**Drill-driven mortar pointing gun: product brief**

**Who and why**
- Bricklayers, pavers and restorers fill joints by trowel. It is slow, and it smears the face.
- They own drills. We want a hand-held gun, driven by the user's drill, that lays mortar or grout straight into the joint.

**Market**
- 4,000 a year.
- A middle-priced trade tool: cost matters, but it must survive site use.

**Use**
- One hand holds the drill, the other a handle on the gun. Gloved hand: at least 80 mm clear length.
- Filled from above by trowel: opening at least 170 mm clear each way, at least 1.8 litres to the brim.
- Joints about 10 mm wide and up, level and upright.
- Mortar with sand up to 3 mm.
- At least 1 litre a minute at 500 rpm.

**Must fit**
- Drill chucks of 10 and 13 mm, with at least 25 mm of shank to grip.
- Drills at 500 to 800 rpm, clockwise seen from behind, and reversible to free a plug.

**Size and mass**
- At most 400 mm long, 230 mm wide and 300 mm high, ready for use.
- At most 1.45 kg empty.

**Loads, without lasting damage**
- 2 bar of mortar pressure.
- 10 N·m from the drill at a jam, either way.
- 200 N sideways at the middle of the handle.
- Lifted full by the rim of the filling opening.

**Environment and care**
- Wet, alkaline, abrasive mortar; hosed out after every use.
- The user can reach everything that mortar touches with at most one common hand tool.
- Grit and wash water must stay out of the bearings.
- Bearings and seals are catalogue parts.

---

## What the mortar and the drill ask

Three loads size the gun. At 2 bar, the pressure on a 34 mm bore pushes back with 0.2 MPa × 908 mm² = 182 N. A jam puts 10 N·m through the auger and its drive. The hand that resists it sits about 84 mm below the barrel's axis, so it feels 10 / 0.084 = 120 N, within the 200 N handle load. Grit is the fourth problem: whatever turns in mortar wears, and a bearing that lets grit in is finished.

## Screw or piston

A piston gun gives a clean bead. But 1.8 litres in a tube 300 mm long needs an 87 mm bore, and 2 bar on that is 1.2 kN, which calls for a reduction gear. The rod also needs its stroke behind the tube, which breaks the 400 mm limit. An auger under an open hopper needs neither gear nor stroke, can be refilled while working, and turns at drill speed. I choose the auger.

A drill turning clockwise seen from behind needs a left-hand flight to push forward. The flight is 31.5 mm across on a 12 mm core, with a 26 mm pitch. It sweeps about 16 cm³ a turn: 666 mm² × 26 mm, less the sheet. If a fifth is delivered, which is an estimate, 500 rpm gives 1.6 litres a minute.

## Hopper and barrel

The barrel is 38 × 2 mm steel tube, a stock size. A window 90 mm long opens it to the hopper, and about 100 mm of closed tube with flight follows, where pressure can build.

The hopper tapers from 182 × 192 mm to 118 × 38 mm over 110 mm. That is 1.99 litres, or about 1.87 after the barrel, sheet, sealer and grid are taken off. Its sides stand 55° from level and its ends 74°, so that mortar slides down.

A one-piece drawn or moulded hopper would have no seams, but needs a large tool for 4,000 a year. Four walls of 0.6 mm sheet need only a laser and a brake. In 0.8 mm sheet, with a mouth of 206 × 200 mm, they would weigh 150 g more and put the gun at about 1.57 kg, over its limit. Their rims are hemmed inward, which stiffens them and hides the cut edge. Tacks hold the walls, and sealer closes the seams. It also fills the hems, whose 0.6 mm gap no brush could enter.

## Keeping fingers from the auger

Through an open hopper, a hand could reach the turning flight. A steel grid just below the rim prevents that. It is 170 mm square and 1.5 mm thick, with 2 mm bars between squares of 12 mm. It lies 80 mm above the flight, where ISO 13857 allows squares of up to 12 mm.

Two lugs on the hopper's ends carry the grid, and two M4 screws hold it, so that only the nut driver opens it. Pressed down at one side, it comes to rest on the leaning walls.

The nozzle's slot misses that standard: it is 9.5 mm high and about 47 mm from the flight, where 80 mm is asked. The nozzle must grow, or the flight end sooner, by 33 mm.

## Keeping the auger straight without a front bearing

A front bearing would stand in the mortar's path, so the auger is overhung from two 6000 bearings at the rear. Side by side, their centres would be 8 mm apart, and 0.01 mm of play in the seats would move the tip about 0.28 mm. Spacers of 12 mm put them 20 mm apart and cut that to 0.11 mm. With the play on the spigot, the tip moves about 0.4 mm in a radial gap of 1.25 mm.

Thrust runs from the core to the shaft's flange, a sleeve, the bearings with their spacers, the bore circlip and the housing. In reverse, the auger's cross screw, the shaft circlip and the housing's shoulder take over.

## Keeping grit from the bearings

The housing's face stands at the window's rear edge, open to the hose. There, a hardened stainless sleeve carries a 25 mm slinger 0.8 mm off the face. Behind it a step runs in the housing's web with a 0.25 mm greased gap. Two lip seals follow, both facing the mortar, with a chamber between them that drains through a 4 mm hole. A drip there shows that the front seal is worn. The lips run on the sleeve, so the shaft needs no hardening.

## An auger that comes out for washing

With auger and shaft in one piece, cleaning would drag grit through the seals. I split them. The shaft stays in; the auger slides onto an 8.94 mm spigot and is held by one M4 cross screw, reached through the hopper with a 7 mm nut driver once the grid is off. The grid's screws take the same driver.

At 10 N·m the screw's two shear planes carry 10,000 / 8.94 = 1,120 N each, or 127 MPa on 8.78 mm². Stainless A2-70 yields in shear near 260 MPa. The socket's 1.5 mm walls see 10,000 / 10.5 / (1.5 × 4) = 159 MPa of bearing, so the core is S355. The C45 spigot sees about 115 MPa at its tapped hole.

## A nozzle for level and upright joints

The polypropylene nozzle narrows to a slot 27 × 9.5 mm. A single-start thread would seat the slot one way only. Four starts give seats a quarter turn apart, so it can be set level or upright. The thread is left-handed, so the mortar's swirl tightens it. Its ribs are 0.8 mm high and round, low enough to strip off the mould's core without an unscrewing tool.

## The handle

A grip of glass-filled nylon is moulded round an M10 × 20 bolt, which screws into a nut welded under the barrel. The 200 N load acts 53.5 mm below the seat. If the bolt alone carried it, it would see 10,700 / 62 = 172 MPa, and class 8.8 yields at 640.

## Making and buying

- **Barrel:** sawn, turned and milled. The rear is bored true for the housing.
- **Housing, spacers, shaft, sleeve, core and nut:** turned. Every housing bore opens to the rear, so one chucking reaches them all; the bearing seat gets its last cut once the housing is tacked in.
- **Flight:** seven slit rings, laser cut and pressed to pitch, then stitched to the core and welded to each other. Braze fills the 0.1 mm gap at the root between the stitches, where mortar would lodge. A full weld would run into the cross screw's hole, half a millimetre from the flight.
- **Grid:** laser cut in one piece. Its lugs are sawn from bar, tapped, and brazed all round to the hopper's ends.
- **Grip and nozzle:** injection moulded.
- **Finish:** the welded body is painted. The auger, grid, shaft and spacers are zinc plated, except for the ground journal.
- **Bought:** bearings, seals, circlips, bolt, screws, sealer, welding wire and braze.

## Order of assembly

1. Press the housing into the barrel with its drain facing down, tack it at the rim, then bore the bearing seat.
2. Braze the lugs to the hopper's ends, weld on the nut and hopper, seal the seams, fill the hems, mask the housing's bores and the threads of the nut and lugs, and paint.
3. Press both seals in from the rear.
4. Bond the sleeve to the shaft, grease the labyrinth and insert the shaft from the front.
5. Press on the front bearing, add both spacers, press on the rear bearing and fit both circlips.
6. Slide on the welded auger and fit its screw, then screw down the grid.
7. Screw on the grip and nozzle.

## Check against the brief

- **Capacity:** met, about 1.87 litres against 1.8, with the grid in place.
- **Filling opening:** met at the rim, about 174 mm clear at the hems' lower edges against 170. The grid lies just below: whether mortar passes its 12 mm squares, and whether its bars bear the trowel, has to be tested.
- **Size:** met, about 322 × 192 × 247 mm in 400 × 230 × 300.
- **Mass:** estimated at 1.42 kg, only 30 g under the limit; to be weighed. The grid with its lugs and screws takes 120 g of it. Paint, braze and grease are not counted: 0.17 m² of paint, 0.06 mm thick, adds about 15 g.
- **Chuck:** met, a 9.8 mm shank with 33 mm free, where 25 is asked.
- **Drill direction:** clockwise feeds forward. Reverse is to be tested: the mortar's swirl then works to loosen the nozzle, and only friction holds it.
- **Handle length:** met, 91 mm between guard and lip, over the 80 asked.
- **Output:** to be tested.
- **Joints:** the slot seats level or upright. Filling is to be tested: the 9.5 mm ribbon suits a 10 mm joint, but the tip is 13.5 mm thick, so it rides on the joint and does not enter it.
- **3 mm sand:** to be tested. The slot passes it, but such a grain is larger than the flight's 1.25 mm gap and can push the flight against the bore.
- **2 bar:** to be tested. The barrel sees under 3 MPa. The nozzle's flat flanks, as clamped strips up to 28 mm wide and 2 mm thick, see 0.2 × 28² / (2 × 2²) = 20 MPa, a fair part of what polypropylene bears.
- **10 N·m:** screw, socket and spigot hold by calculation. So does the barrel at its window, an open section: 10,000 × 2 / 178 = 112 MPa, and S235 yields in shear near 136. The flight's welds are to be tested.
- **200 N on the handle:** the bolt holds; the nut's weld is to be tested. The load also twists the barrel with 16.7 N·m, which its windowed part alone would not bear, at 188 MPa. The hopper's share must be worked out, and the window bridged if that is too small.
- **Lifting by the rim:** to be tested on the tacks and the 0.6 mm sheet.
- **Wet, alkaline, abrasive mortar:** to be tested. It attacks zinc, and its sand wears plating and paint down to bare steel.
- **Cleaning:** missed in one place. One nut driver opens the hopper, barrel, auger and spigot to brush and hose, but the 0.8 mm gap behind the slinger can only be flushed. Sealer fills the hems, and braze the flight's root, at the risk of warping the core: the auger's run-out is to be tested. For the buyer: is flushing enough behind the slinger, where room for a brush would also let in grit?
- **Grit and water in the bearings:** to be tested. From the rear, only the bearing's own rubber seal keeps out the hose.
- **Catalogue bearings and seals:** met, 6000-2RS and 14 × 22 × 5 mm.
- **Cost:** not costed; to be worked out before release.

Some weak spots stay open. The auger is soft and is a wear part; if it wears too fast in trials, it needs harder sheet. The drill's clutch is the only overload protection, and drilling mode usually locks it out: the drive needs a shear pin, or the buyer a torque limit for the drill. Some mortar rests on the closed tube under the hopper's rear wall and must be rinsed off. Changing bearings or seals is workshop work. With the grid or the nozzle off, nothing keeps fingers from the flight, so the drill must come off the shank first, even to turn the slot. The buyer has to say whether a warning on the gun is enough.

design.py (build123d, millimetres) builds the pieces and their assembly, and ends with product, the parts list, where each made piece names the folder of its shop programs. Its other words: bodies: what moves as one, the first standing still; joins: how the copies of a body hold; joints: a tree, each at 0 in the pose drawn; stops: copies that meet at the end of a range; order: each copy with the way it comes from, and how far; show: about six seconds of the product at work; stands: false if it is held, hung or bolted down; comes_out: pulls right out; in_place: wound, tied or threaded where it sits; carries: the load of its use; yearly: how many are made in a year; spec: the ratings, loads, sizes and flows of such a product; lead: screwed in along its way.

FILE: design.py
"""Drill-driven mortar pointing gun: a sheet-steel hopper on a barrel, with an auger that the user's drill turns."""
from math import asin, atan2, cos, degrees, hypot, pi, radians, sqrt, tan

from build123d import *


# Barrel: x runs from its rear end toward the nozzle
BARREL_D, BARREL_L = 38, 254
BARREL_WALL = 2
BORE = BARREL_D - 2 * BARREL_WALL
WINDOW_TO, WINDOW_SILL, WINDOW_R = 142, 5, 3  # feed window from the housing's face on, cut down to a sill above the axis
REGISTER_D = 34.4  # the rear end is bored true for the bearing housing
RIM_TACK_R, RIM_TACK_SUNK = 2.2, 1.3  # two short welds hold the housing at the rear rim
RIM_TACK_ARC, RIM_TACK_AT = 40, 12  # degrees along the rim, and above level

# Nozzle thread: its four starts seat the slot level or upright, and it is left-handed, so that the swirling mortar tightens it
STARTS, THREAD_LEAD, THREAD_L, RIBS_X = 4, 12, 9, (-8, -3)  # the barrel's grooves run on past the nozzle's ribs
THREAD_DEPTH, THREAD_R, THREAD_PLAY = 0.8, 0.8, 0.15  # flanks of 45 degrees, round and shallow, so that it strips off the mould's core

HOPPER_X, MOUTH_L, MOUTH_W, FOOT_L, DEPTH = 85, 182, 192, 118, 110
SHEET, HEM_L, HEM_INSET = 0.6, 7, 2
HEM_R = SHEET / 2  # the hems stand open by one thickness, which sealer fills
SIDE_LEAN = atan2((MOUTH_W - BARREL_D) / 2, DEPTH)
END_LEAN = atan2((MOUTH_L - FOOT_L) / 2, DEPTH)
FOLD_Z = DEPTH - 2 * SHEET  # where the hems begin to turn
SADDLE_UP = BARREL_D / 2 * (1 / cos(END_LEAN) - 1)  # the saddle's centre, up the slope from the barrel's axis
END_FLARE = cos(END_LEAN) * tan(SIDE_LEAN)
# each wall: half its foot, how much it widens a side for each mm up the slope, and the slope's length
SIDE = (FOOT_L / 2, cos(SIDE_LEAN) * tan(END_LEAN), FOLD_Z / cos(SIDE_LEAN))
END = (BARREL_D / 2 + SADDLE_UP * END_FLARE, END_FLARE, FOLD_Z / cos(END_LEAN) - SADDLE_UP)
TACK_PITCH, TACK_R, TACK_H = 55, 4, 2  # three evenly spaced tacks along each foot
BEAD, BEAD_TOP = 4, 97.5  # sealer in the corners, up to the hems

# Bought parts of the drive end
BEARING_D, BEARING_OD, BEARING_W = 10, 26, 8  # 6000-2RS
SEAL_D, SEAL_OD, SEAL_W = 14, 22, 5  # lip seal 14 x 22 x 5 with a dust lip
BORE_CLIP_T, BORE_GROOVE_D, BORE_GROOVE_W = 1.2, 27.2, 1.3  # DIN 472 26 x 1.2
SHAFT_CLIP_T, SHAFT_GROOVE_D, SHAFT_GROOVE_W = 1, 9.6, 1.1  # DIN 471 10 x 1

# Bearing housing, pressed in flush with the barrel's rear end; seals and bearings all go in from behind
BEARING_X, SEAT_D = 4.5, BEARING_OD + 0.01  # seat H7, bored after the tacks
SPACER_D, SPACER_BORE, SPACER_L = 25.8, 24, 12  # spreads the bearings, so that the overhung flight clears the bore
INNER_SPACER_D, INNER_SPACER_BORE = 12.5, 10.2  # as long as the outer one; the inner rings are pressed home against it
BEARINGS_X = (BEARING_X, BEARING_X + BEARING_W + SPACER_L)
SHOULDER_X = BEARINGS_X[1] + BEARING_W
CHAMBER_D, CHAMBER_L, WEEP_D = 23, 5, 4  # between the seals: what passes the front one drains out below
SEAL_X = SHOULDER_X + 2.5  # clear of the sleeve's lead-in
SEALS_X, WEEP_X = (SEAL_X, SEAL_X + SEAL_W + CHAMBER_L), SEAL_X + SEAL_W + CHAMBER_L / 2
WEB_T, WEB_D = 2, 20  # the stop for the front seal, and the fixed half of the labyrinth
HOUSING_D, HOUSING_L = REGISTER_D + 0.03, SEALS_X[1] + SEAL_W + WEB_T
WAIST_D, LAND = 29, 4  # it is tight on a land at each end, clear of the bearing seats
CHAMFER, LEAD_IN = 0.5, tan(radians(20))  # slope of the lead-ins for the seals

# Shaft: it stays in its bearings and seals, so that washing never opens the housing
STUB_L, STUB_D = 33, 9.8  # for a 10 or 13 mm drill chuck; under the journal's size, so that jaw marks pass the bearings
JOURNAL_D, JOURNAL_X = BEARING_D + 0.01, 1  # ground to m5 and not plated, tight in the inner rings
TRACK_D, SLEEVE_BORE, SLEEVE_NOSE = SEAL_D - 0.05, 10.1, 12.2  # hard sleeve: seal track h11, and the bearing's abutment
BAFFLE_D, BAFFLE_IN, BAFFLE_R = WEB_D - 0.5, 1.5, 0.5  # a step on the sleeve runs in the web's hole with a close, greased gap
SLINGER_D, SLINGER_T, SLINGER_GAP = 25, 1.5, 0.8  # the sleeve's flange covers that gap; it stands off by more than the end play
FLANGE_X, FLANGE_T = HOUSING_L + SLINGER_GAP + SLINGER_T, 2  # the shaft's flange, between sleeve and auger
SLEEVE_L = FLANGE_X - SHOULDER_X

# Auger: with the nozzle and the auger screw off, it slides off the shaft's spigot and out at the front for washing
CORE_D, CORE_X = 12, FLANGE_X + FLANGE_T
CORE_BORE, CORE_BORE_L, DRILL_POINT = 9, 40, tan(radians(31))  # reamed H7 after welding, with room for grit beyond the spigot
SPIGOT_D, SPIGOT_L, SPIGOT_R = CORE_BORE - 0.06, 32, 0.5  # a greased slip fit once it is plated
FLIGHT_D, FLIGHT_T, PITCH, TURNS = 31.5, 2, 26, 7  # left-handed, so that a drill running forward feeds
FLIGHT_BORE, FLIGHT_ANGLE = CORE_D + 0.2, 358  # each turn is a slit ring pressed to the pitch, less a gap for its butt weld
FLIGHT_X = HOUSING_L + 7  # clear of the housing's face, so that no grain wedges there in reverse
TIP_X = FLIGHT_X + TURNS * PITCH + 3
SCREW_D, SCREW_L, SCREW_AF, SCREW_HEAD, SCREW_HOLE = 4, 12, 7, 2.8, 4.3  # M4, tapped through the spigot; it drives both walls of the core
SCREW_X = FLIGHT_X + PITCH - 4.5  # clear of the flight and its stitches, where a nut driver reaches it through the hopper

# Grid over the auger: it lies in the hopper, 80 mm above the flight, where ISO 13857 allows squares of up to 12 mm
GRID_N, GRID_HOLE, GRID_PITCH, GRID_T, GRID_R = 12, 12, 14, 1.5, 12  # its round corners clear the sealer
GRID_W, GRID_Z = GRID_N * GRID_PITCH + 2, 96  # it passes the hems and stands a little off the walls; its underside, up from the barrel's axis
GRID_SCREW_X, GRID_SCREW_L = (GRID_N - 1) / 2 * GRID_PITCH, 8  # M4, with the same head as the auger screw
LUG_W, LUG_H = 8, GRID_SCREW_L - GRID_T  # the screw ends flush below, so that no mortar fills the thread

# Nozzle: x runs from its rim
NOZZLE_L, COLLAR_D, COLLAR_L, TIP_D, TIP_H = 49, 42, 15, 31, 13.5
RIM_D, RIM_L, SCOOP_R, SCOOP_EDGE = 43, 1.2, 52, 0.6
SOCKET_L, THROAT_L, NOZZLE_WALL, NOZZLE_DRAFT = 14, 25, 2, 0.25  # draft in mm a side along the collar
NOZZLE_X = BARREL_L - SOCKET_L

# Grip: depths run down from the face that seats on the nut
STUD_D, STUD_PITCH = 10, 1.5  # M10, as on grinder grips
NUT_AF, NUT_H, NUT_WELD = 17, 11, 3  # taller than a stock nut, so that the bolt stops short of the barrel
BOLT_L, BOLT_OUT, HEAD_AF, HEAD_H = 20, STUD_D, 16, 6.4
NECK_D, NECK_L, GUARD_D, GUARD_T, GUARD_RIM, GRIP_BLEND = 19, 8, 52, 3, 1.6, 1.2
GRIP_L, GRIP_D, THROAT_D, BELLY_R, GRIP_FLARE, LIP_D, LIP_L = 107, 30, 25, 330, 0.4, 33, 5
STEP_AT, STEP = 51, 0.2  # the fine line round the grip's middle
GRIP_WALL, ROOF_D, CORE_DRAFT = 2.5, 22, radians(1.1)  # hollow, open at the end
AXIS_Z = BARREL_D / 2 + NUT_H + GRIP_L

UP = (Align.CENTER, Align.CENTER, Align.MIN)


def thread(root, start, end):
    """The four ridges of the nozzle thread, along X from start to end; x = 0 is the barrel's mouth."""
    apex = root - THREAD_R * (sqrt(2) - 1)
    high = root - apex + THREAD_DEPTH + NOZZLE_DRAFT
    path = Helix(THREAD_LEAD, end - start, root, lefthand=True)
    with BuildPart() as ridge:
        with BuildSketch(Plane.XZ) as section:
            Polygon((apex, 0), (apex + high, -high), (apex + high, high), align=None)
            fillet(section.vertices().sort_by(Axis.X)[0], THREAD_R)
        sweep(path=path, is_frenet=True)
    return [Pos(start, 0, 0) * Rot(0, 90, 0) * Rot(0, 0, 360 * (i / STARTS - start / THREAD_LEAD)) * ridge.part for i in range(STARTS)]


def make_barrel():
    grooves = thread(BARREL_D / 2 - THREAD_DEPTH, -THREAD_L, 2)
    with BuildPart() as barrel:
        with BuildSketch(Plane.YZ):
            Circle(BARREL_D / 2)
            Circle(BORE / 2, mode=Mode.SUBTRACT)
        extrude(amount=BARREL_L)
        chamfer(barrel.faces().sort_by(Axis.X)[-1].outer_wire().edges(), CHAMFER)
        with Locations((BARREL_L, 0, 0)):
            add(grooves, mode=Mode.SUBTRACT)
        with BuildSketch(Plane.YZ):
            Circle(REGISTER_D / 2)
        extrude(amount=HOUSING_L + CHAMFER, mode=Mode.SUBTRACT)
        with BuildSketch(Plane.XZ):
            with Locations((HOUSING_L, WINDOW_SILL)):
                RectangleRounded(WINDOW_TO - HOUSING_L, BARREL_D, WINDOW_R, align=Align.MIN)
        extrude(amount=BARREL_D, both=True, mode=Mode.SUBTRACT)
        with Locations((WEEP_X, 0, -BARREL_D)):
            Cylinder(WEEP_D / 2, BARREL_D, align=UP, mode=Mode.SUBTRACT)
    return barrel.part


def wall_corners(foot, flare, slope):
    """Half a wall's outline from the foot up, and half its hem. The corner is cut back so that two hems clear each other."""
    fold = foot + flare * slope - HEM_INSET
    return [(foot, 0), (foot + flare * (slope - HEM_INSET), slope - HEM_INSET), (fold, slope)], [(fold, slope), (fold - flare * HEM_L, slope - HEM_L)]


def both_sides(half):
    return half + [(-x, y) for x, y in reversed(half)]


def hemmed_wall(size):
    """A hopper wall with its outer face on XY, its foot on the X axis and its hem folded to the inside."""
    wall, hem = wall_corners(*size)
    fold, slope = hem[0]
    with BuildPart() as panel:
        with BuildSketch():
            Polygon(*both_sides(wall), align=None)
        extrude(amount=SHEET)
        with BuildSketch(Plane.XY.offset(SHEET + 2 * HEM_R)):
            Polygon(*both_sides(hem[::-1]), align=None)
        extrude(amount=SHEET)
        with BuildSketch(Plane.YZ):
            with Locations((slope, SHEET + HEM_R)):
                Circle(HEM_R + SHEET)
                Circle(HEM_R, mode=Mode.SUBTRACT)
                Rectangle(HEM_L, HEM_L, align=(Align.MAX, Align.CENTER), mode=Mode.SUBTRACT)
        extrude(amount=fold, both=True)
    return panel.part


def make_hopper_side():
    return hemmed_wall(SIDE)


def make_hopper_end():
    with BuildPart() as end:
        add(hemmed_wall(END))
        Hole(BARREL_D / 2)  # saddle
    return end.part


def hem_fill(size):
    """Sealer that fills the hem of a hopper wall, in the wall's own place."""
    _, hem = wall_corners(*size)
    fold, slope = hem[0]
    with BuildPart() as fill:
        with BuildSketch(Plane.XY.offset(SHEET)):
            Polygon(*both_sides(hem[::-1]), align=None)
        extrude(amount=2 * HEM_R)
        with BuildSketch(Plane.YZ):
            with Locations((slope, SHEET + HEM_R)):
                Circle(HEM_R)
                Rectangle(HEM_L, HEM_L, align=(Align.MAX, Align.CENTER), mode=Mode.SUBTRACT)
        extrude(amount=fold, both=True)
    return fill.part


def make_side_hem_sealer():
    return hem_fill(SIDE)


def make_end_hem_sealer():
    return hem_fill(END)


def make_grid():
    last = GRID_N - 1
    solid = (0, last // 2, last // 2 + 1, last)  # along two edges, no holes at the corners and round the screws
    cells = [(i, j) for i in range(GRID_N) for j in range(GRID_N) if i not in (0, last) or j not in solid]
    with BuildPart() as grid:
        with BuildSketch():
            RectangleRounded(GRID_W, GRID_W, GRID_R)
            with Locations(*[((i - last / 2) * GRID_PITCH, (j - last / 2) * GRID_PITCH) for i, j in cells]):
                Rectangle(GRID_HOLE, GRID_HOLE, mode=Mode.SUBTRACT)
            with Locations((-GRID_SCREW_X, 0), (GRID_SCREW_X, 0)):
                Circle(SCREW_HOLE / 2, mode=Mode.SUBTRACT)
        extrude(amount=GRID_T)
    return grid.part


def make_grid_lug():
    """The grid rests on its top, at z = 0; its +X side lies against the hopper's end."""
    wall = FOOT_L / 2 - SHEET / cos(END_LEAN) + GRID_Z * tan(END_LEAN) - GRID_SCREW_X
    with BuildPart() as lug:
        with BuildSketch(Plane.XZ):
            Polygon((wall, 0), (wall - LUG_H * tan(END_LEAN), -LUG_H), (-LUG_W / 2, -LUG_H), (-LUG_W / 2, 0), align=None)
        extrude(amount=LUG_W / 2, both=True)
        Hole(SCREW_D / 2)
    return lug.part


def make_sealer():
    """One bead of sealer inside the hopper: up the four corners, over both saddles and along both feet."""
    def corner(z):
        return Vector(FOOT_L / 2 - SHEET / cos(END_LEAN) + z * tan(END_LEAN), BARREL_D / 2 + z * tan(SIDE_LEAN), z)

    with BuildPart() as room:
        for z in (0.5, DEPTH):
            with BuildSketch(Plane.XY.offset(z)):
                Rectangle(2 * corner(z).X, 2 * corner(z).Y)
        loft()
    foot, top = corner(0), corner(BEAD_TOP)
    with BuildPart() as bead:
        with Locations(Plane(foot, z_dir=top - foot)):
            Cylinder(BEAD, (top - foot).length + BEAD, align=UP)
        fillet(bead.edges().filter_by(GeomType.CIRCLE).sort_by(Axis.Z)[-1], BEAD - 1)
        mirror(about=Plane.XZ)
        with Locations(END_PLACES[1] * Pos(0, 0, SHEET)):
            Torus(BARREL_D / 2, BEAD - 1)
        mirror(about=Plane.YZ)
        Box(MOUTH_L, MOUTH_W, WINDOW_SILL - 1, align=UP)
        add(room.part, mode=Mode.INTERSECT)
        Cylinder(BARREL_D / 2, MOUTH_L, rotation=(0, 90, 0), mode=Mode.SUBTRACT)
    return bead.part


def make_tack():
    """Weld metal on the outside of the near foot."""
    with BuildPart() as tack:
        with Locations(Pos(0, -BARREL_D / 2, 0) * Rot(degrees(SIDE_LEAN) / 2, 0, 0) * Pos(0, TACK_R - TACK_H, 0)):
            Sphere(TACK_R)
        with Locations(SIDE_PLACES[0]):
            Box(4 * TACK_R, 2 * TACK_R, 2 * TACK_R, align=(Align.CENTER, Align.MIN, Align.MIN), mode=Mode.SUBTRACT)
        Cylinder(BARREL_D / 2, 4 * TACK_R, rotation=(0, 90, 0), mode=Mode.SUBTRACT)
    return tack.part


def make_nut_weld():
    """Weld metal round the nut's top, where it meets the barrel."""
    with BuildPart() as weld:
        with Locations((0, 0, -BARREL_D / 2 - NUT_WELD)):
            Cone(NUT_AF / 2 + 0.3, NUT_AF / 2 + 1.5 * NUT_WELD, 2.5 * NUT_WELD, align=UP)
        with BuildSketch():
            RegularPolygon(NUT_AF / 2, 6, major_radius=False, rotation=90)
        extrude(amount=-BARREL_D, mode=Mode.SUBTRACT)
        Cylinder(BARREL_D / 2, BARREL_D, rotation=(0, 90, 0), mode=Mode.SUBTRACT)
    return weld.part


def make_rim_tack():
    """Weld metal across the seam of barrel and housing, lapping over the barrel's edge."""
    with BuildPart() as tack:
        with BuildSketch(Plane.XZ):
            with Locations((REGISTER_D / 2, RIM_TACK_SUNK)):
                Circle(RIM_TACK_R)
        revolve(axis=Axis.Z, revolution_arc=RIM_TACK_ARC)
        fillet(tack.edges().filter_by(lambda e: e.geom_type == GeomType.CIRCLE and e.is_closed), RIM_TACK_R - 0.5)
        Cylinder(BARREL_D / 2, BARREL_D, align=UP, mode=Mode.SUBTRACT)
    return tack.part


def housing_bore():
    """Radius and place along the barrel: bearing seat, rear seal's seat, drain chamber, front seal's seat and web."""
    seat, chamber, seal, web = SEAT_D / 2, CHAMBER_D / 2, SEAL_OD / 2, WEB_D / 2
    (rear, front), ramp = SEALS_X, (chamber - seal) / LEAD_IN
    return [(seat + CHAMFER, 0), (seat, CHAMFER), (seat, SHOULDER_X), (chamber, SHOULDER_X), (chamber, rear - ramp), (seal, rear), (seal, rear + SEAL_W),
            (chamber, rear + SEAL_W + ramp), (chamber, front - ramp), (seal, front), (seal, front + SEAL_W), (web, front + SEAL_W), (web, HOUSING_L)]


def make_housing():
    with BuildPart() as housing:
        with BuildSketch(Plane.XZ):
            Polygon(*housing_bore(), (HOUSING_D / 2 - CHAMFER, HOUSING_L), (HOUSING_D / 2, HOUSING_L - CHAMFER), (HOUSING_D / 2, 0), align=None)
            with Locations((WAIST_D / 2, LAND)):
                Rectangle(WAIST_D, HOUSING_L - 2 * LAND, align=Align.MIN, mode=Mode.SUBTRACT)
        revolve(axis=Axis.Z)
        with Locations((0, 0, BEARING_X - BORE_GROOVE_W)):
            Cylinder(BORE_GROOVE_D / 2, BORE_GROOVE_W, align=UP, mode=Mode.SUBTRACT)
        with Locations(Plane.YZ * Pos(0, WEEP_X)):
            Cylinder(WEEP_D / 2, HOUSING_D, align=UP, mode=Mode.SUBTRACT)
    return housing.part


def make_spacer():
    with BuildPart() as spacer:
        Cylinder(SPACER_D / 2, SPACER_L, align=UP)
        Hole(SPACER_BORE / 2)
    return spacer.part


def make_inner_spacer():
    with BuildPart() as spacer:
        Cylinder(INNER_SPACER_D / 2, SPACER_L, align=UP)
        Hole(INNER_SPACER_BORE / 2)
    return spacer.part


def shaft_profile():
    """Radius and place along the barrel, from the stub's end to the spigot's."""
    stub, groove, journal, flange, spigot, end = STUB_D / 2, SHAFT_GROOVE_D / 2, JOURNAL_D / 2, CORE_D / 2, SPIGOT_D / 2, CORE_X + SPIGOT_L
    return [(stub - CHAMFER, -STUB_L), (stub, CHAMFER - STUB_L), (stub, JOURNAL_X - CHAMFER), (journal, JOURNAL_X),
            (journal, BEARING_X - SHAFT_GROOVE_W), (groove, BEARING_X - SHAFT_GROOVE_W), (groove, BEARING_X), (journal, BEARING_X),
            (journal, FLANGE_X), (flange, FLANGE_X), (flange, CORE_X), (spigot, CORE_X), (spigot, end - 2 * CHAMFER), (spigot - 2 * CHAMFER, end), (0, end)]


def make_shaft():
    with BuildPart() as shaft:
        with BuildSketch(Plane.XZ) as half:
            Polygon((0, -STUB_L), *shaft_profile(), align=None)
            fillet(half.vertices().sort_by_distance((SPIGOT_D / 2, CORE_X))[0], SPIGOT_R)
        revolve(axis=Axis.Z)
        with Locations(Plane.YZ * Pos(0, SCREW_X)):
            Hole(SCREW_D / 2)
    return shaft.part


def make_core():
    core, bore, floor = CORE_D / 2, CORE_BORE / 2, CORE_X + CORE_BORE_L
    with BuildPart() as bar:
        with BuildSketch(Plane.XZ):
            Polygon((0, floor + bore * DRILL_POINT), (bore, floor), (bore, CORE_X + SPIGOT_R), (bore + SPIGOT_R, CORE_X), (core, CORE_X),
                    (core, TIP_X - CHAMFER), (core - CHAMFER, TIP_X), (0, TIP_X), align=None)
        revolve(axis=Axis.Z)
        with Locations(Plane.YZ * Pos(0, SCREW_X)):
            Hole(SCREW_HOLE / 2)
    return bar.part


def make_sleeve():
    bore, nose, track, baffle, slinger = SLEEVE_BORE / 2, SLEEVE_NOSE / 2, TRACK_D / 2, BAFFLE_D / 2, SLINGER_D / 2
    step, back = HOUSING_L - BAFFLE_IN - SHOULDER_X, SLEEVE_L - SLINGER_T
    with BuildPart() as sleeve:
        with BuildSketch(Plane.XZ) as half:
            Polygon((bore, 0), (nose, 0), (track, (track - nose) / LEAD_IN), (track, step), (baffle, step), (baffle, back), (slinger, back),
                    (slinger, SLEEVE_L), (bore + CHAMFER, SLEEVE_L), (bore, SLEEVE_L - CHAMFER), align=None)
            fillet([half.vertices().sort_by_distance(root)[0] for root in ((track, step), (baffle, back))], BAFFLE_R)
        revolve(axis=Axis.Z)
    return sleeve.part


def flight_face(r):
    """How far the flight's faces lie from its middle along the axis: the steeper the sheet, the further."""
    return FLIGHT_T / 2 * hypot(1, PITCH / (2 * pi * r))


def helical(section, angle):
    """A section in XZ, swept along the flight's helix."""
    path = Helix(PITCH, PITCH * angle / 360, FLIGHT_D / 2, lefthand=True)
    with BuildPart() as turn:
        with BuildSketch(Plane.XZ):
            Polygon(*section, align=None)
        sweep(path=path, is_frenet=True)
    return turn.part


def make_flight():
    root, rim = FLIGHT_BORE / 2, FLIGHT_D / 2
    return helical([(root, -flight_face(root)), (rim, -flight_face(rim)), (rim, flight_face(rim)), (root, flight_face(root))], FLIGHT_ANGLE)

def scoops(wall):
    """The two hollow flanks that flatten the nozzle, seen from the side; with wall, those of its passage."""
    arc = RadiusArc((COLLAR_L, COLLAR_D / 2), (NOZZLE_L, TIP_H / 2), -SCOOP_R)
    with BuildSketch(Plane.XZ) as flanks:
        with Locations(*[(arc.arc_center.X, side * arc.arc_center.Y) for side in (1, -1)]):
            Circle(SCOOP_R + wall)
    return flanks.sketch


def scoop_edges(shape):
    return [edge for face in shape.faces().filter_by(GeomType.CYLINDER) for edge in face.edges() if edge.geom_type == GeomType.BSPLINE]


def nozzle_passage():
    with BuildPart() as passage:
        with BuildSketch() as half:
            Polygon((0, 0), (NOZZLE_L, 0), (NOZZLE_L, TIP_D / 2 - NOZZLE_WALL), (THROAT_L, BORE / 2), (0, BORE / 2 + 2 * NOZZLE_DRAFT), align=None)
            fillet(half.vertices().filter_by_position(Axis.X, THROAT_L, THROAT_L), COLLAR_D)
        revolve(axis=Axis.X)
        extrude(scoops(NOZZLE_WALL), amount=COLLAR_D, both=True, mode=Mode.SUBTRACT)
        fillet(scoop_edges(passage.part), SCOOP_EDGE)
    return passage.part


def nozzle_body():
    with BuildPart() as body:
        with BuildSketch() as half:
            Polygon((0, 0), (NOZZLE_L, 0), (NOZZLE_L, TIP_D / 2), (COLLAR_L, COLLAR_D / 2), (2 * RIM_L, COLLAR_D / 2 + NOZZLE_DRAFT), (RIM_L, RIM_D / 2 - NOZZLE_DRAFT / 4), (0, RIM_D / 2), align=None)
            fillet(half.vertices().filter_by_position(Axis.X, COLLAR_L, COLLAR_L), COLLAR_D)
        revolve(axis=Axis.X)
        extrude(scoops(0), amount=COLLAR_D, both=True, mode=Mode.SUBTRACT)
        fillet(scoop_edges(body.part), SCOOP_EDGE)
    return body.part


def nozzle_room():
    """The passage, and the socket with its thread."""
    socket = BARREL_D / 2 + THREAD_PLAY
    ribs = thread(socket - THREAD_DEPTH, *RIBS_X)
    with BuildPart() as room:
        with Locations(Plane.YZ):
            Cone(socket + NOZZLE_DRAFT, socket, SOCKET_L, align=UP)
        with Locations((SOCKET_L + THREAD_PLAY, 0, 0)):  # drawn up tight, on the front flanks
            add(ribs, mode=Mode.SUBTRACT)
        add(nozzle_passage())
    return room.part


def make_nozzle():
    with BuildPart() as nozzle:
        add(nozzle_body())
        add(nozzle_room(), mode=Mode.SUBTRACT)
    return nozzle.part


def grip_body():
    r, foot, throat, guard = GRIP_D / 2, GRIP_D / 2 + GRIP_FLARE, THROAT_D / 2, NECK_L + GUARD_T
    rim, middle = (GUARD_D - GUARD_RIM) / 2, -NECK_L - GUARD_T / 2
    with BuildPart() as body:
        with BuildSketch(Plane.XZ) as half:
            with BuildLine():
                Polyline((foot, LIP_L - GRIP_L), (r + STEP, -STEP_AT - STEP), (r, -STEP_AT))
                RadiusArc((r, -STEP_AT), (throat, -guard), -BELLY_R)
                Line((throat, -guard), (rim, middle - GUARD_RIM / 2))
                ThreePointArc((rim, middle - GUARD_RIM / 2), (GUARD_D / 2, middle), (rim, middle + GUARD_RIM / 2))
                Polyline((rim, middle + GUARD_RIM / 2), (NECK_D / 2, -NECK_L), (NECK_D / 2, 0), (0, 0), (0, -GRIP_L), (foot, -GRIP_L))
                ThreePointArc((foot, -GRIP_L), (LIP_D / 2, LIP_L / 2 - GRIP_L), (foot, LIP_L - GRIP_L))
            make_face()
            fillet([v for v in half.vertices() if round(-v.Y, 3) in (NECK_L, guard)], GRIP_BLEND)
        revolve(axis=Axis.Z)
    return body.part


def grip_hollow():
    roof, mouth = BOLT_OUT - BOLT_L - HEAD_H - GRIP_WALL, GRIP_D / 2 + GRIP_FLARE - GRIP_WALL
    waist = mouth - (GRIP_L - STEP_AT) * tan(CORE_DRAFT)
    with BuildPart() as hollow:
        with BuildSketch(Plane.XZ) as half:
            Polygon((0, roof), (0, -GRIP_L), (mouth, -GRIP_L), (waist, -STEP_AT), (ROOF_D / 2, roof), align=None)
            fillet(half.vertices().group_by(Axis.Y)[-1].sort_by(Axis.X)[-1], GRIP_BLEND)
        revolve(axis=Axis.Z)
    return hollow.part

def make_grip():
    with BuildPart() as grip:
        add(grip_body())
        add(grip_hollow(), mode=Mode.SUBTRACT)
        add(BOLT_IN_GRIP * make_bolt(), mode=Mode.SUBTRACT)
    return grip.part


def hexagon(flats, height):
    """A nut or bolt head with its corners chamfered at 30 degrees."""
    corner = flats / sqrt(3)
    drop = (corner - flats / 2) * tan(pi / 6)
    with BuildPart() as head:
        with BuildSketch(Plane.XZ):
            Polygon((0, 0), (flats / 2, 0), (corner + 0.1, drop), (corner + 0.1, height - drop), (flats / 2, height), (0, height), align=None)
        revolve(axis=Axis.Z)
        with BuildSketch():
            RegularPolygon(corner, 6)
        extrude(amount=height, mode=Mode.INTERSECT)
    return head.part


def make_nut():
    with BuildPart() as nut:
        add(hexagon(NUT_AF, NUT_H))
        Hole(STUD_D / 2)
    return nut.part


def make_bolt():
    with BuildPart() as bolt:
        add(hexagon(HEAD_AF, HEAD_H))
        with Locations((0, 0, -BOLT_L)):
            Cylinder(STUD_D / 2, BOLT_L, align=UP)
        chamfer(bolt.edges().sort_by(Axis.Z)[0], 0.6)
    return bolt.part


def small_screw(length):
    with BuildPart() as screw:
        add(hexagon(SCREW_AF, SCREW_HEAD))
        with Locations((0, 0, -length)):
            Cylinder(SCREW_D / 2, length, align=UP)
        chamfer(screw.edges().sort_by(Axis.Z)[0], 0.4)
    return screw.part


def make_auger_screw():
    return small_screw(SCREW_L)


def make_grid_screw():
    return small_screw(GRID_SCREW_L)


def bearing_ring(inside, outside):
    with BuildPart() as ring:
        Cylinder(outside / 2, BEARING_W, align=UP)
        Hole(inside / 2)
    return ring.part


def make_inner_ring():
    return bearing_ring(BEARING_D, 15.1)


def make_outer_ring():
    return bearing_ring(15.7, BEARING_OD)


def make_seal():
    """The open side and the sprung lip face +Z; the closed back and the dust lip lie on XY."""
    r, room = TRACK_D / 2, (SEAL_OD - TRACK_D) / 2
    case = [(0.93, 0), (1, 0.1), (1, 0.9), (0.93, 1), (0.76, 1), (0.72, 0.95), (0.72, 0.28)]
    lip = [(0.3, 0.28), (0.25, 0.42), (0.3, 0.56), (0.3, 0.76), (0.36, 0.8), (0.36, 0.88), (0.3, 0.95), (0.23, 0.95), (0, 0.72), (0.205, 0.28), (0.21, 0.18), (0, 0.1), (0, 0.04), (0.22, 0)]
    with BuildPart() as seal:
        with BuildSketch(Plane.XZ):
            Polygon(*[(r + a * room, b * SEAL_W) for a, b in case], *[(r + a * SEAL_W, b * SEAL_W) for a, b in lip], align=None)
            with Locations((r + 0.34 * SEAL_W, 0.66 * SEAL_W)):
                Circle(0.07 * SEAL_W)  # garter spring
        revolve(axis=Axis.Z)
    return seal.part


def make_shaft_circlip():
    inner, width, lug, gap, eye = SHAFT_GROOVE_D / 2, 1.8, 3.3, 2.4, 1.5
    across = gap / 2 + eye
    with BuildPart() as ring:
        with BuildSketch():
            with Locations((0, 0.2 * width)):
                Circle(inner + 0.8 * width)
            with Locations((0, -0.6 * inner)):
                Rectangle(gap + 4 * eye, inner + lug, align=(Align.CENTER, Align.MAX))
            Circle(inner + lug, mode=Mode.INTERSECT)
            Circle(inner, mode=Mode.SUBTRACT)
            Rectangle(gap, inner + 2 * lug, align=(Align.CENTER, Align.MAX), mode=Mode.SUBTRACT)
            with Locations(*[(side * across, -sqrt((inner + lug - eye) ** 2 - across**2)) for side in (-1, 1)]):
                Circle(eye / 2, mode=Mode.SUBTRACT)
        extrude(amount=SHAFT_CLIP_T)
    return ring.part


def make_bore_circlip():
    outer, width, lug, gap, eye = BORE_GROOVE_D / 2, 2.8, 4.7, 5.3, 2
    reach, across = outer - lug + eye, gap / 2 + eye
    with BuildPart() as ring:
        with BuildSketch():
            Circle(outer)
            with Locations((0, -0.2 * width)):
                Circle(outer - 0.8 * width, mode=Mode.SUBTRACT)
            with Locations(*[(side * across, -reach * cos(asin(across / reach))) for side in (-1, 1)]):
                Circle(eye + 0.1)
                Circle(eye / 2, mode=Mode.SUBTRACT)
            Rectangle(gap, 2 * outer, align=(Align.CENTER, Align.MAX), mode=Mode.SUBTRACT)
        extrude(amount=BORE_CLIP_T)
    return ring.part


def on_axis(x):
    """The place of a round piece whose own Z lies along the barrel."""
    return Pos(x, 0, AXIS_Z) * Rot(0, 90, 0)


BOLT_IN_GRIP = Pos(0, 0, BOLT_OUT - BOLT_L) * Rot(180, 0, 0)
HOPPER = Pos(HOPPER_X, 0, AXIS_Z)
SIDE_PLACES = [Rot(0, 0, a) * Pos(0, BARREL_D / 2, 0) * Rot(90 - degrees(SIDE_LEAN), 0, 0) * Pos(0, 0, -SHEET) for a in (180, 0)]
END_PLACES = [Rot(0, 0, a) * Pos(0, FOOT_L / 2, 0) * Rot(90 - degrees(END_LEAN), 0, 0) * Pos(0, SADDLE_UP, 0) for a in (90, -90)]
GRIP = Pos(HOPPER_X, 0, GRIP_L)

if __name__ == "__main__":
    side, end, tack, flight = make_hopper_side(), make_hopper_end(), make_tack(), make_flight()
    seal, inner, outer = make_seal(), make_inner_ring(), make_outer_ring()
    side_hem, end_hem, lug, grid_screw = make_side_hem_sealer(), make_end_hem_sealer(), make_grid_lug(), make_grid_screw()
    assembly = Compound(children=[
        Pos(0, 0, AXIS_Z) * make_barrel(),  # Barrel-1
        *[HOPPER * place * side for place in SIDE_PLACES],  # Hopper side
        *[HOPPER * place * end for place in END_PLACES],  # Hopper end
        *[HOPPER * Rot(0, 0, a) * Pos(GRID_SCREW_X, 0, GRID_Z) * lug for a in (180, 0)],  # Grid lug
        GRIP * Rot(0, 0, 90) * make_nut(),  # Handle nut-1
        *[HOPPER * Rot(0, 0, a) * Pos(i * TACK_PITCH, 0, 0) * tack for a in (0, 180) for i in (-1, 0, 1)],  # Tack weld
        *[on_axis(0) * Rot(0, 0, a - RIM_TACK_AT - RIM_TACK_ARC / 2) * make_rim_tack() for a in (-90, 90)],  # Rim tack
        HOPPER * make_nut_weld(),  # Nut weld-1
        HOPPER * make_sealer(),  # Seam sealer-1
        *[HOPPER * place * side_hem for place in SIDE_PLACES],  # Side hem sealer
        *[HOPPER * place * end_hem for place in END_PLACES],  # End hem sealer
        GRIP * make_grip(),  # Grip-1
        GRIP * BOLT_IN_GRIP * make_bolt(),  # Grip bolt-1
        Pos(NOZZLE_X, 0, AXIS_Z) * make_nozzle(),  # Nozzle-1
        on_axis(0) * make_housing(),  # Bearing housing-1
        on_axis(0) * make_shaft(),  # Shaft-1
        on_axis(SHOULDER_X) * make_sleeve(),  # Seal sleeve-1
        on_axis(0) * make_core(),  # Auger core-1
        Pos(SCREW_X, 0, AXIS_Z + CORE_D / 2) * make_auger_screw(),  # Auger screw-1
        HOPPER * Pos(0, 0, GRID_Z) * make_grid(),  # Grid-1
        *[HOPPER * Pos(x, 0, GRID_Z + GRID_T) * grid_screw for x in (-GRID_SCREW_X, GRID_SCREW_X)],  # Grid screw
        *[on_axis(FLIGHT_X + i * PITCH) * flight for i in range(TURNS)],  # Flight
        *[on_axis(x) * inner for x in BEARINGS_X],  # Bearing inner ring
        *[on_axis(x) * outer for x in BEARINGS_X],  # Bearing outer ring
        on_axis(BEARING_X + BEARING_W) * make_spacer(),  # Bearing spacer-1
        on_axis(BEARING_X + BEARING_W) * make_inner_spacer(),  # Inner spacer-1
        *[on_axis(x) * seal for x in SEALS_X],  # Lip seal
        on_axis(BEARING_X - BORE_CLIP_T) * make_bore_circlip(),  # Bore circlip-1
        on_axis(BEARING_X - SHAFT_CLIP_T) * make_shaft_circlip(),  # Shaft circlip-1
    ])

SILVER = "#c9ccd1 paint"
FRONT, REAR, ABOVE, BELOW = [1, 0, 0], [-1, 0, 0], [0, 0, 1], [0, 0, -1]
SIDES, ENDS = ["Hopper side-1", "Hopper side-2"], ["Hopper end-1", "Hopper end-2"]
NOZZLE_OFF, GRIP_OFF = 360 * SOCKET_L / THREAD_LEAD, 360 * BOLT_OUT / STUD_PITCH
TACKS, RIM_TACKS = [f"Tack weld-{n}" for n in range(1, 7)], ["Rim tack-1", "Rim tack-2"]
FLIGHTS = [f"Flight-{n + 1}" for n in range(TURNS)]
LUGS, GRID_SCREWS = ["Grid lug-1", "Grid lug-2"], ["Grid screw-1", "Grid screw-2"]
HEM_SEALERS = ["Side hem sealer-1", "Side hem sealer-2", "End hem sealer-1", "End hem sealer-2"]
FILLER = {"bought": "welding wire ER70S-6, 0.8 mm, melted in place", "material": "mild steel S235", "finish": SILVER}
HEM_FILLER = {"bought": "polyurethane seam sealer from a cartridge, painted over", "material": "rubber", "finish": "#e2e4e8 paint", "grams": 1}
product = {
    "name": "Drill-driven mortar pointing gun",
    "yearly": 4000,
    "pieces": {
        "Barrel": {"folder": "barrel", "material": "mild steel S235", "finish": SILVER},
        "Hopper side": {"folder": "hopper_side", "material": "steel DC01", "finish": SILVER},
        "Hopper end": {"folder": "hopper_end", "material": "steel DC01", "finish": SILVER},
        "Grid": {"folder": "grid", "material": "structural steel S355", "finish": "zinc steel"},
        "Grid lug": {"folder": "grid_lug", "material": "mild steel S235", "finish": SILVER,
                     "threads": [{"male": False, "d": SCREW_D, "pitch": 0.7, "from": [0, 0, -LUG_H], "to": [0, 0, 0]}]},
        "Bearing housing": {"folder": "housing", "material": "mild steel S235", "finish": SILVER},
        "Bearing spacer": {"folder": "spacer", "material": "mild steel S235", "finish": "zinc steel"},
        "Inner spacer": {"folder": "inner_spacer", "material": "mild steel S235", "finish": "zinc steel"},
        "Shaft": {"folder": "shaft", "material": "steel C45", "finish": "zinc steel",
                  "threads": [{"male": False, "d": SCREW_D, "pitch": 0.7, "from": [-SPIGOT_D / 2, 0, SCREW_X], "to": [SPIGOT_D / 2, 0, SCREW_X]}]},
        "Auger core": {"folder": "core", "material": "structural steel S355", "finish": "zinc steel"},
        "Flight": {"folder": "flight", "material": "steel DC01", "finish": "zinc steel"},
        "Seal sleeve": {"folder": "sleeve", "material": "stainless steel 420", "finish": "stainless steel"},
        "Grip": {"folder": "grip", "material": "PA6-GF30", "finish": "black plastic"},
        "Nozzle": {"folder": "nozzle", "material": "PP", "finish": "black plastic"},
        "Handle nut": {"folder": "nut", "material": "mild steel S235", "finish": SILVER,
                       "threads": [{"male": False, "d": STUD_D, "pitch": STUD_PITCH, "from": [0, 0, 0], "to": [0, 0, NUT_H]}]},
        "Tack weld": FILLER,
        "Rim tack": FILLER,
        "Nut weld": FILLER,
        "Seam sealer": {"bought": "polyurethane seam sealer from a cartridge, painted over", "material": "rubber", "finish": "#e2e4e8 paint", "grams": 13},
        "Side hem sealer": HEM_FILLER,
        "End hem sealer": HEM_FILLER,
        "Grip bolt": {"bought": "ISO4017 M10x20"},  # class 8.8
        "Auger screw": {"bought": "ISO4017 M4x12", "material": "stainless steel 304", "finish": "stainless steel"},  # A2-70; a hexagon head has no socket for mortar to fill
        "Grid screw": {"bought": "ISO4017 M4x8", "material": "stainless steel 304", "finish": "stainless steel"},
        "Bearing inner ring": {"bought": "BEARING 6000"},
        "Bearing outer ring": {"bought": "BEARING 6000"},
        "Lip seal": {"bought": "rotary shaft seal 14 x 22 x 5, type AS, nbr", "material": "rubber", "finish": "black rubber", "grams": 2.6},
        "Bore circlip": {"bought": "bore circlip DIN 472 26 x 1.2, groove 27.2 x 1.3, stainless", "material": "stainless spring steel 301", "finish": "stainless steel", "grams": 1.6},
        "Shaft circlip": {"bought": "shaft circlip DIN 471 10 x 1, groove 9.6 x 1.1, stainless", "material": "stainless spring steel 301", "finish": "stainless steel", "grams": 0.4},
    },
    "bodies": {
        "body": ["Barrel-1"],
        "auger": ["Shaft-1", "Auger core-1", "Auger screw-1", *FLIGHTS, "Seal sleeve-1", "Bearing inner ring-1", "Bearing inner ring-2", "Inner spacer-1", "Shaft circlip-1"],
        "nozzle": ["Nozzle-1"],
        "grip": ["Grip-1", "Grip bolt-1"],
    },
    "joins": [
        *[[a, b, "weld"] for a in SIDES for b in ENDS],  # TIG tacks inside the corners, under the sealer
        *[[wall, "Barrel-1", "weld"] for wall in SIDES + ENDS],  # tacks only; the sealer closes the seams
        *[[lug, wall, "weld"] for lug, wall in zip(LUGS, ENDS)],  # brazed all round, which leaves no gap for mortar
        ["Handle nut-1", "Barrel-1", "weld"],
        *[[bead, "Barrel-1", "weld"] for bead in TACKS + RIM_TACKS + ["Nut weld-1"]],
        *[[tack, SIDES[n // 3], "weld"] for n, tack in enumerate(TACKS)],
        ["Nut weld-1", "Handle nut-1", "weld"],
        *[["Seam sealer-1", wall, "glue"] for wall in SIDES + ENDS + ["Barrel-1"]],
        *[[fill, wall, "glue"] for fill, wall in zip(HEM_SEALERS, SIDES + ENDS)],
        ["Bearing housing-1", "Barrel-1", "press"],  # a flat ram stops on the barrel's end; the weep hole faces down
        *[[tack, "Bearing housing-1", "weld"] for tack in RIM_TACKS],
        *[[turn, "Auger core-1", "weld"] for turn in FLIGHTS],  # stitched on alternate sides in a jig that holds the core straight, then brazed along the root between the stitches
        *[[a, b, "weld"] for a, b in zip(FLIGHTS, FLIGHTS[1:])],
        ["Seal sleeve-1", "Shaft-1", "glue"],  # retaining compound, which also seals its bore; the shaft's flange takes the thrust
        *[[f"Bearing inner ring-{n}", "Shaft-1", "press"] for n in (1, 2)],
        ["Grip-1", "Grip bolt-1", "overmould"],
        *[[f"Lip seal-{n}", "Bearing housing-1", "press"] for n in (1, 2)],
        ["Bore circlip-1", "Bearing housing-1", "snap"],
        ["Shaft circlip-1", "Shaft-1", "snap"],
    ],
    "joints": [
        {"name": "auger", "type": "hinge", "on": "body", "moves": "auger", "at": [(BEARING_X + SHOULDER_X) / 2, 0, AXIS_Z], "axis": FRONT},  # turned either way by the user's drill
        {"name": "nozzle", "type": "screw", "on": "body", "moves": "nozzle", "at": [BARREL_L, 0, AXIS_Z], "axis": REAR, "pitch": -THREAD_LEAD,
         "range": [0, NOZZLE_OFF], "comes_out": True},  # hand tight on its shoulder, which seals; begun a quarter turn on, it seats upright
        {"name": "grip", "type": "screw", "on": "body", "moves": "grip", "at": [HOPPER_X, 0, GRIP_L], "axis": BELOW, "pitch": STUD_PITCH,
         "range": [0, GRIP_OFF], "comes_out": True},  # hand tight on the nut; comes off for packing
    ],
    "stops": [{"joint": "nozzle", "at": 0, "between": ["Nozzle-1", "Barrel-1"]}, {"joint": "grip", "at": 0, "between": ["Grip-1", "Handle nut-1"]}],
    "order": [
        {"put": ["Barrel-1"]},
        {"put": ["Bearing housing-1"], "from": REAR, "travel": 55},
        {"put": RIM_TACKS, "in_place": "poured"},
        {"put": ["Handle nut-1"], "from": BELOW, "travel": 20},
        {"group": "hopper", "steps": [{"put": ENDS}, {"put": LUGS, "from": ABOVE, "travel": 40}, {"put": SIDES[:1], "from": [0, -1, 0], "travel": 100}, {"put": SIDES[1:], "from": [0, 1, 0], "travel": 100}]},
        {"put": ["@hopper"], "from": ABOVE, "travel": 40},
        {"put": TACKS + ["Nut weld-1"], "in_place": "poured"},
        {"put": ["Seam sealer-1"] + HEM_SEALERS, "in_place": "poured"},
        # Both sprung lips face the mortar; the rear seal is set by a stepped ram that stops on the bearing's shoulder
        *[{"put": [f"Lip seal-{n}"], "from": REAR, "travel": 55} for n in (2, 1)],
        {"group": "spindle", "steps": [{"put": ["Shaft-1"]}, {"put": ["Seal sleeve-1"], "from": REAR, "travel": 90}]},
        {"put": ["@spindle"], "from": FRONT, "travel": 300},  # the front seal and the labyrinth are packed with waterproof grease
        # The press bears on the inner rings, and a tube through the barrel backs the shaft's flange; the outer rings are a push fit
        {"put": ["Bearing outer ring-2", "Bearing inner ring-2"], "from": REAR, "travel": 70},
        {"put": ["Inner spacer-1", "Bearing spacer-1"], "from": REAR, "travel": 60},
        {"put": ["Bearing outer ring-1", "Bearing inner ring-1"], "from": REAR, "travel": 50},
        {"put": ["Bore circlip-1"], "from": REAR, "travel": 45},
        {"put": ["Shaft circlip-1"], "from": REAR, "travel": 45},
        {"group": "auger", "steps": [{"put": ["Auger core-1"]}, *[{"put": [turn], "from": FRONT, "travel": 195} for turn in FLIGHTS]]},
        {"put": ["@auger"], "from": FRONT, "travel": 205},  # slid onto the greased spigot by hand
        {"put": ["Auger screw-1"], "from": ABOVE, "travel": DEPTH + SCREW_L},
        {"put": ["Grid-1"], "from": ABOVE, "travel": 40},
        {"put": GRID_SCREWS, "from": ABOVE, "travel": 40},
        {"group": "handle", "steps": [{"put": ["Grip bolt-1"]}, {"put": ["Grip-1"], "from": BELOW, "travel": 30}]},
        {"put": ["@handle"], "from": BELOW, "travel": 20},
        {"put": ["Nozzle-1"], "from": FRONT, "travel": SOCKET_L + 1, "lead": -THREAD_LEAD, "at": [BARREL_L, 0, AXIS_Z]},
    ],
    "show": [{"move": {"auger": 1800}, "seconds": 4.5, "steady": True}, {"move": {"nozzle": NOZZLE_OFF}, "seconds": 1}, {"move": {"nozzle": 0}, "seconds": 1}],
    "stands": False,
    "carries": [{"on": SIDES + ENDS, "newtons": 45}],  # a full hopper
    "spec": {
        "size": [None, MOUTH_W, None], "grams": 1450,  # the most that it may weigh, empty
        "loads": [{"joint": "auger", "newton_metres": 10}, {"in": "Barrel-1", "bar": 2}, {"in": "Nozzle-1", "bar": 2},
                  {"on": "Grip-1", "newtons": 200, "way": [0, 1, 0], "at": [HOPPER_X, 0, GRIP_L / 2]},  # a hand's full force
                  {"on": "Hopper side-1", "newtons": 60, "way": ABOVE, "at": [HOPPER_X, -MOUTH_W / 2, AXIS_Z + DEPTH]}],  # lifted full by the rim
        "flows": [{"of": "mortar", "in": [HOPPER_X + GRID_PITCH / 2, GRID_PITCH / 2, AXIS_Z + GRID_Z + 6], "out": [NOZZLE_X + NOZZLE_L - 2, 0, AXIS_Z], "bore": 6.4}],
    },
}
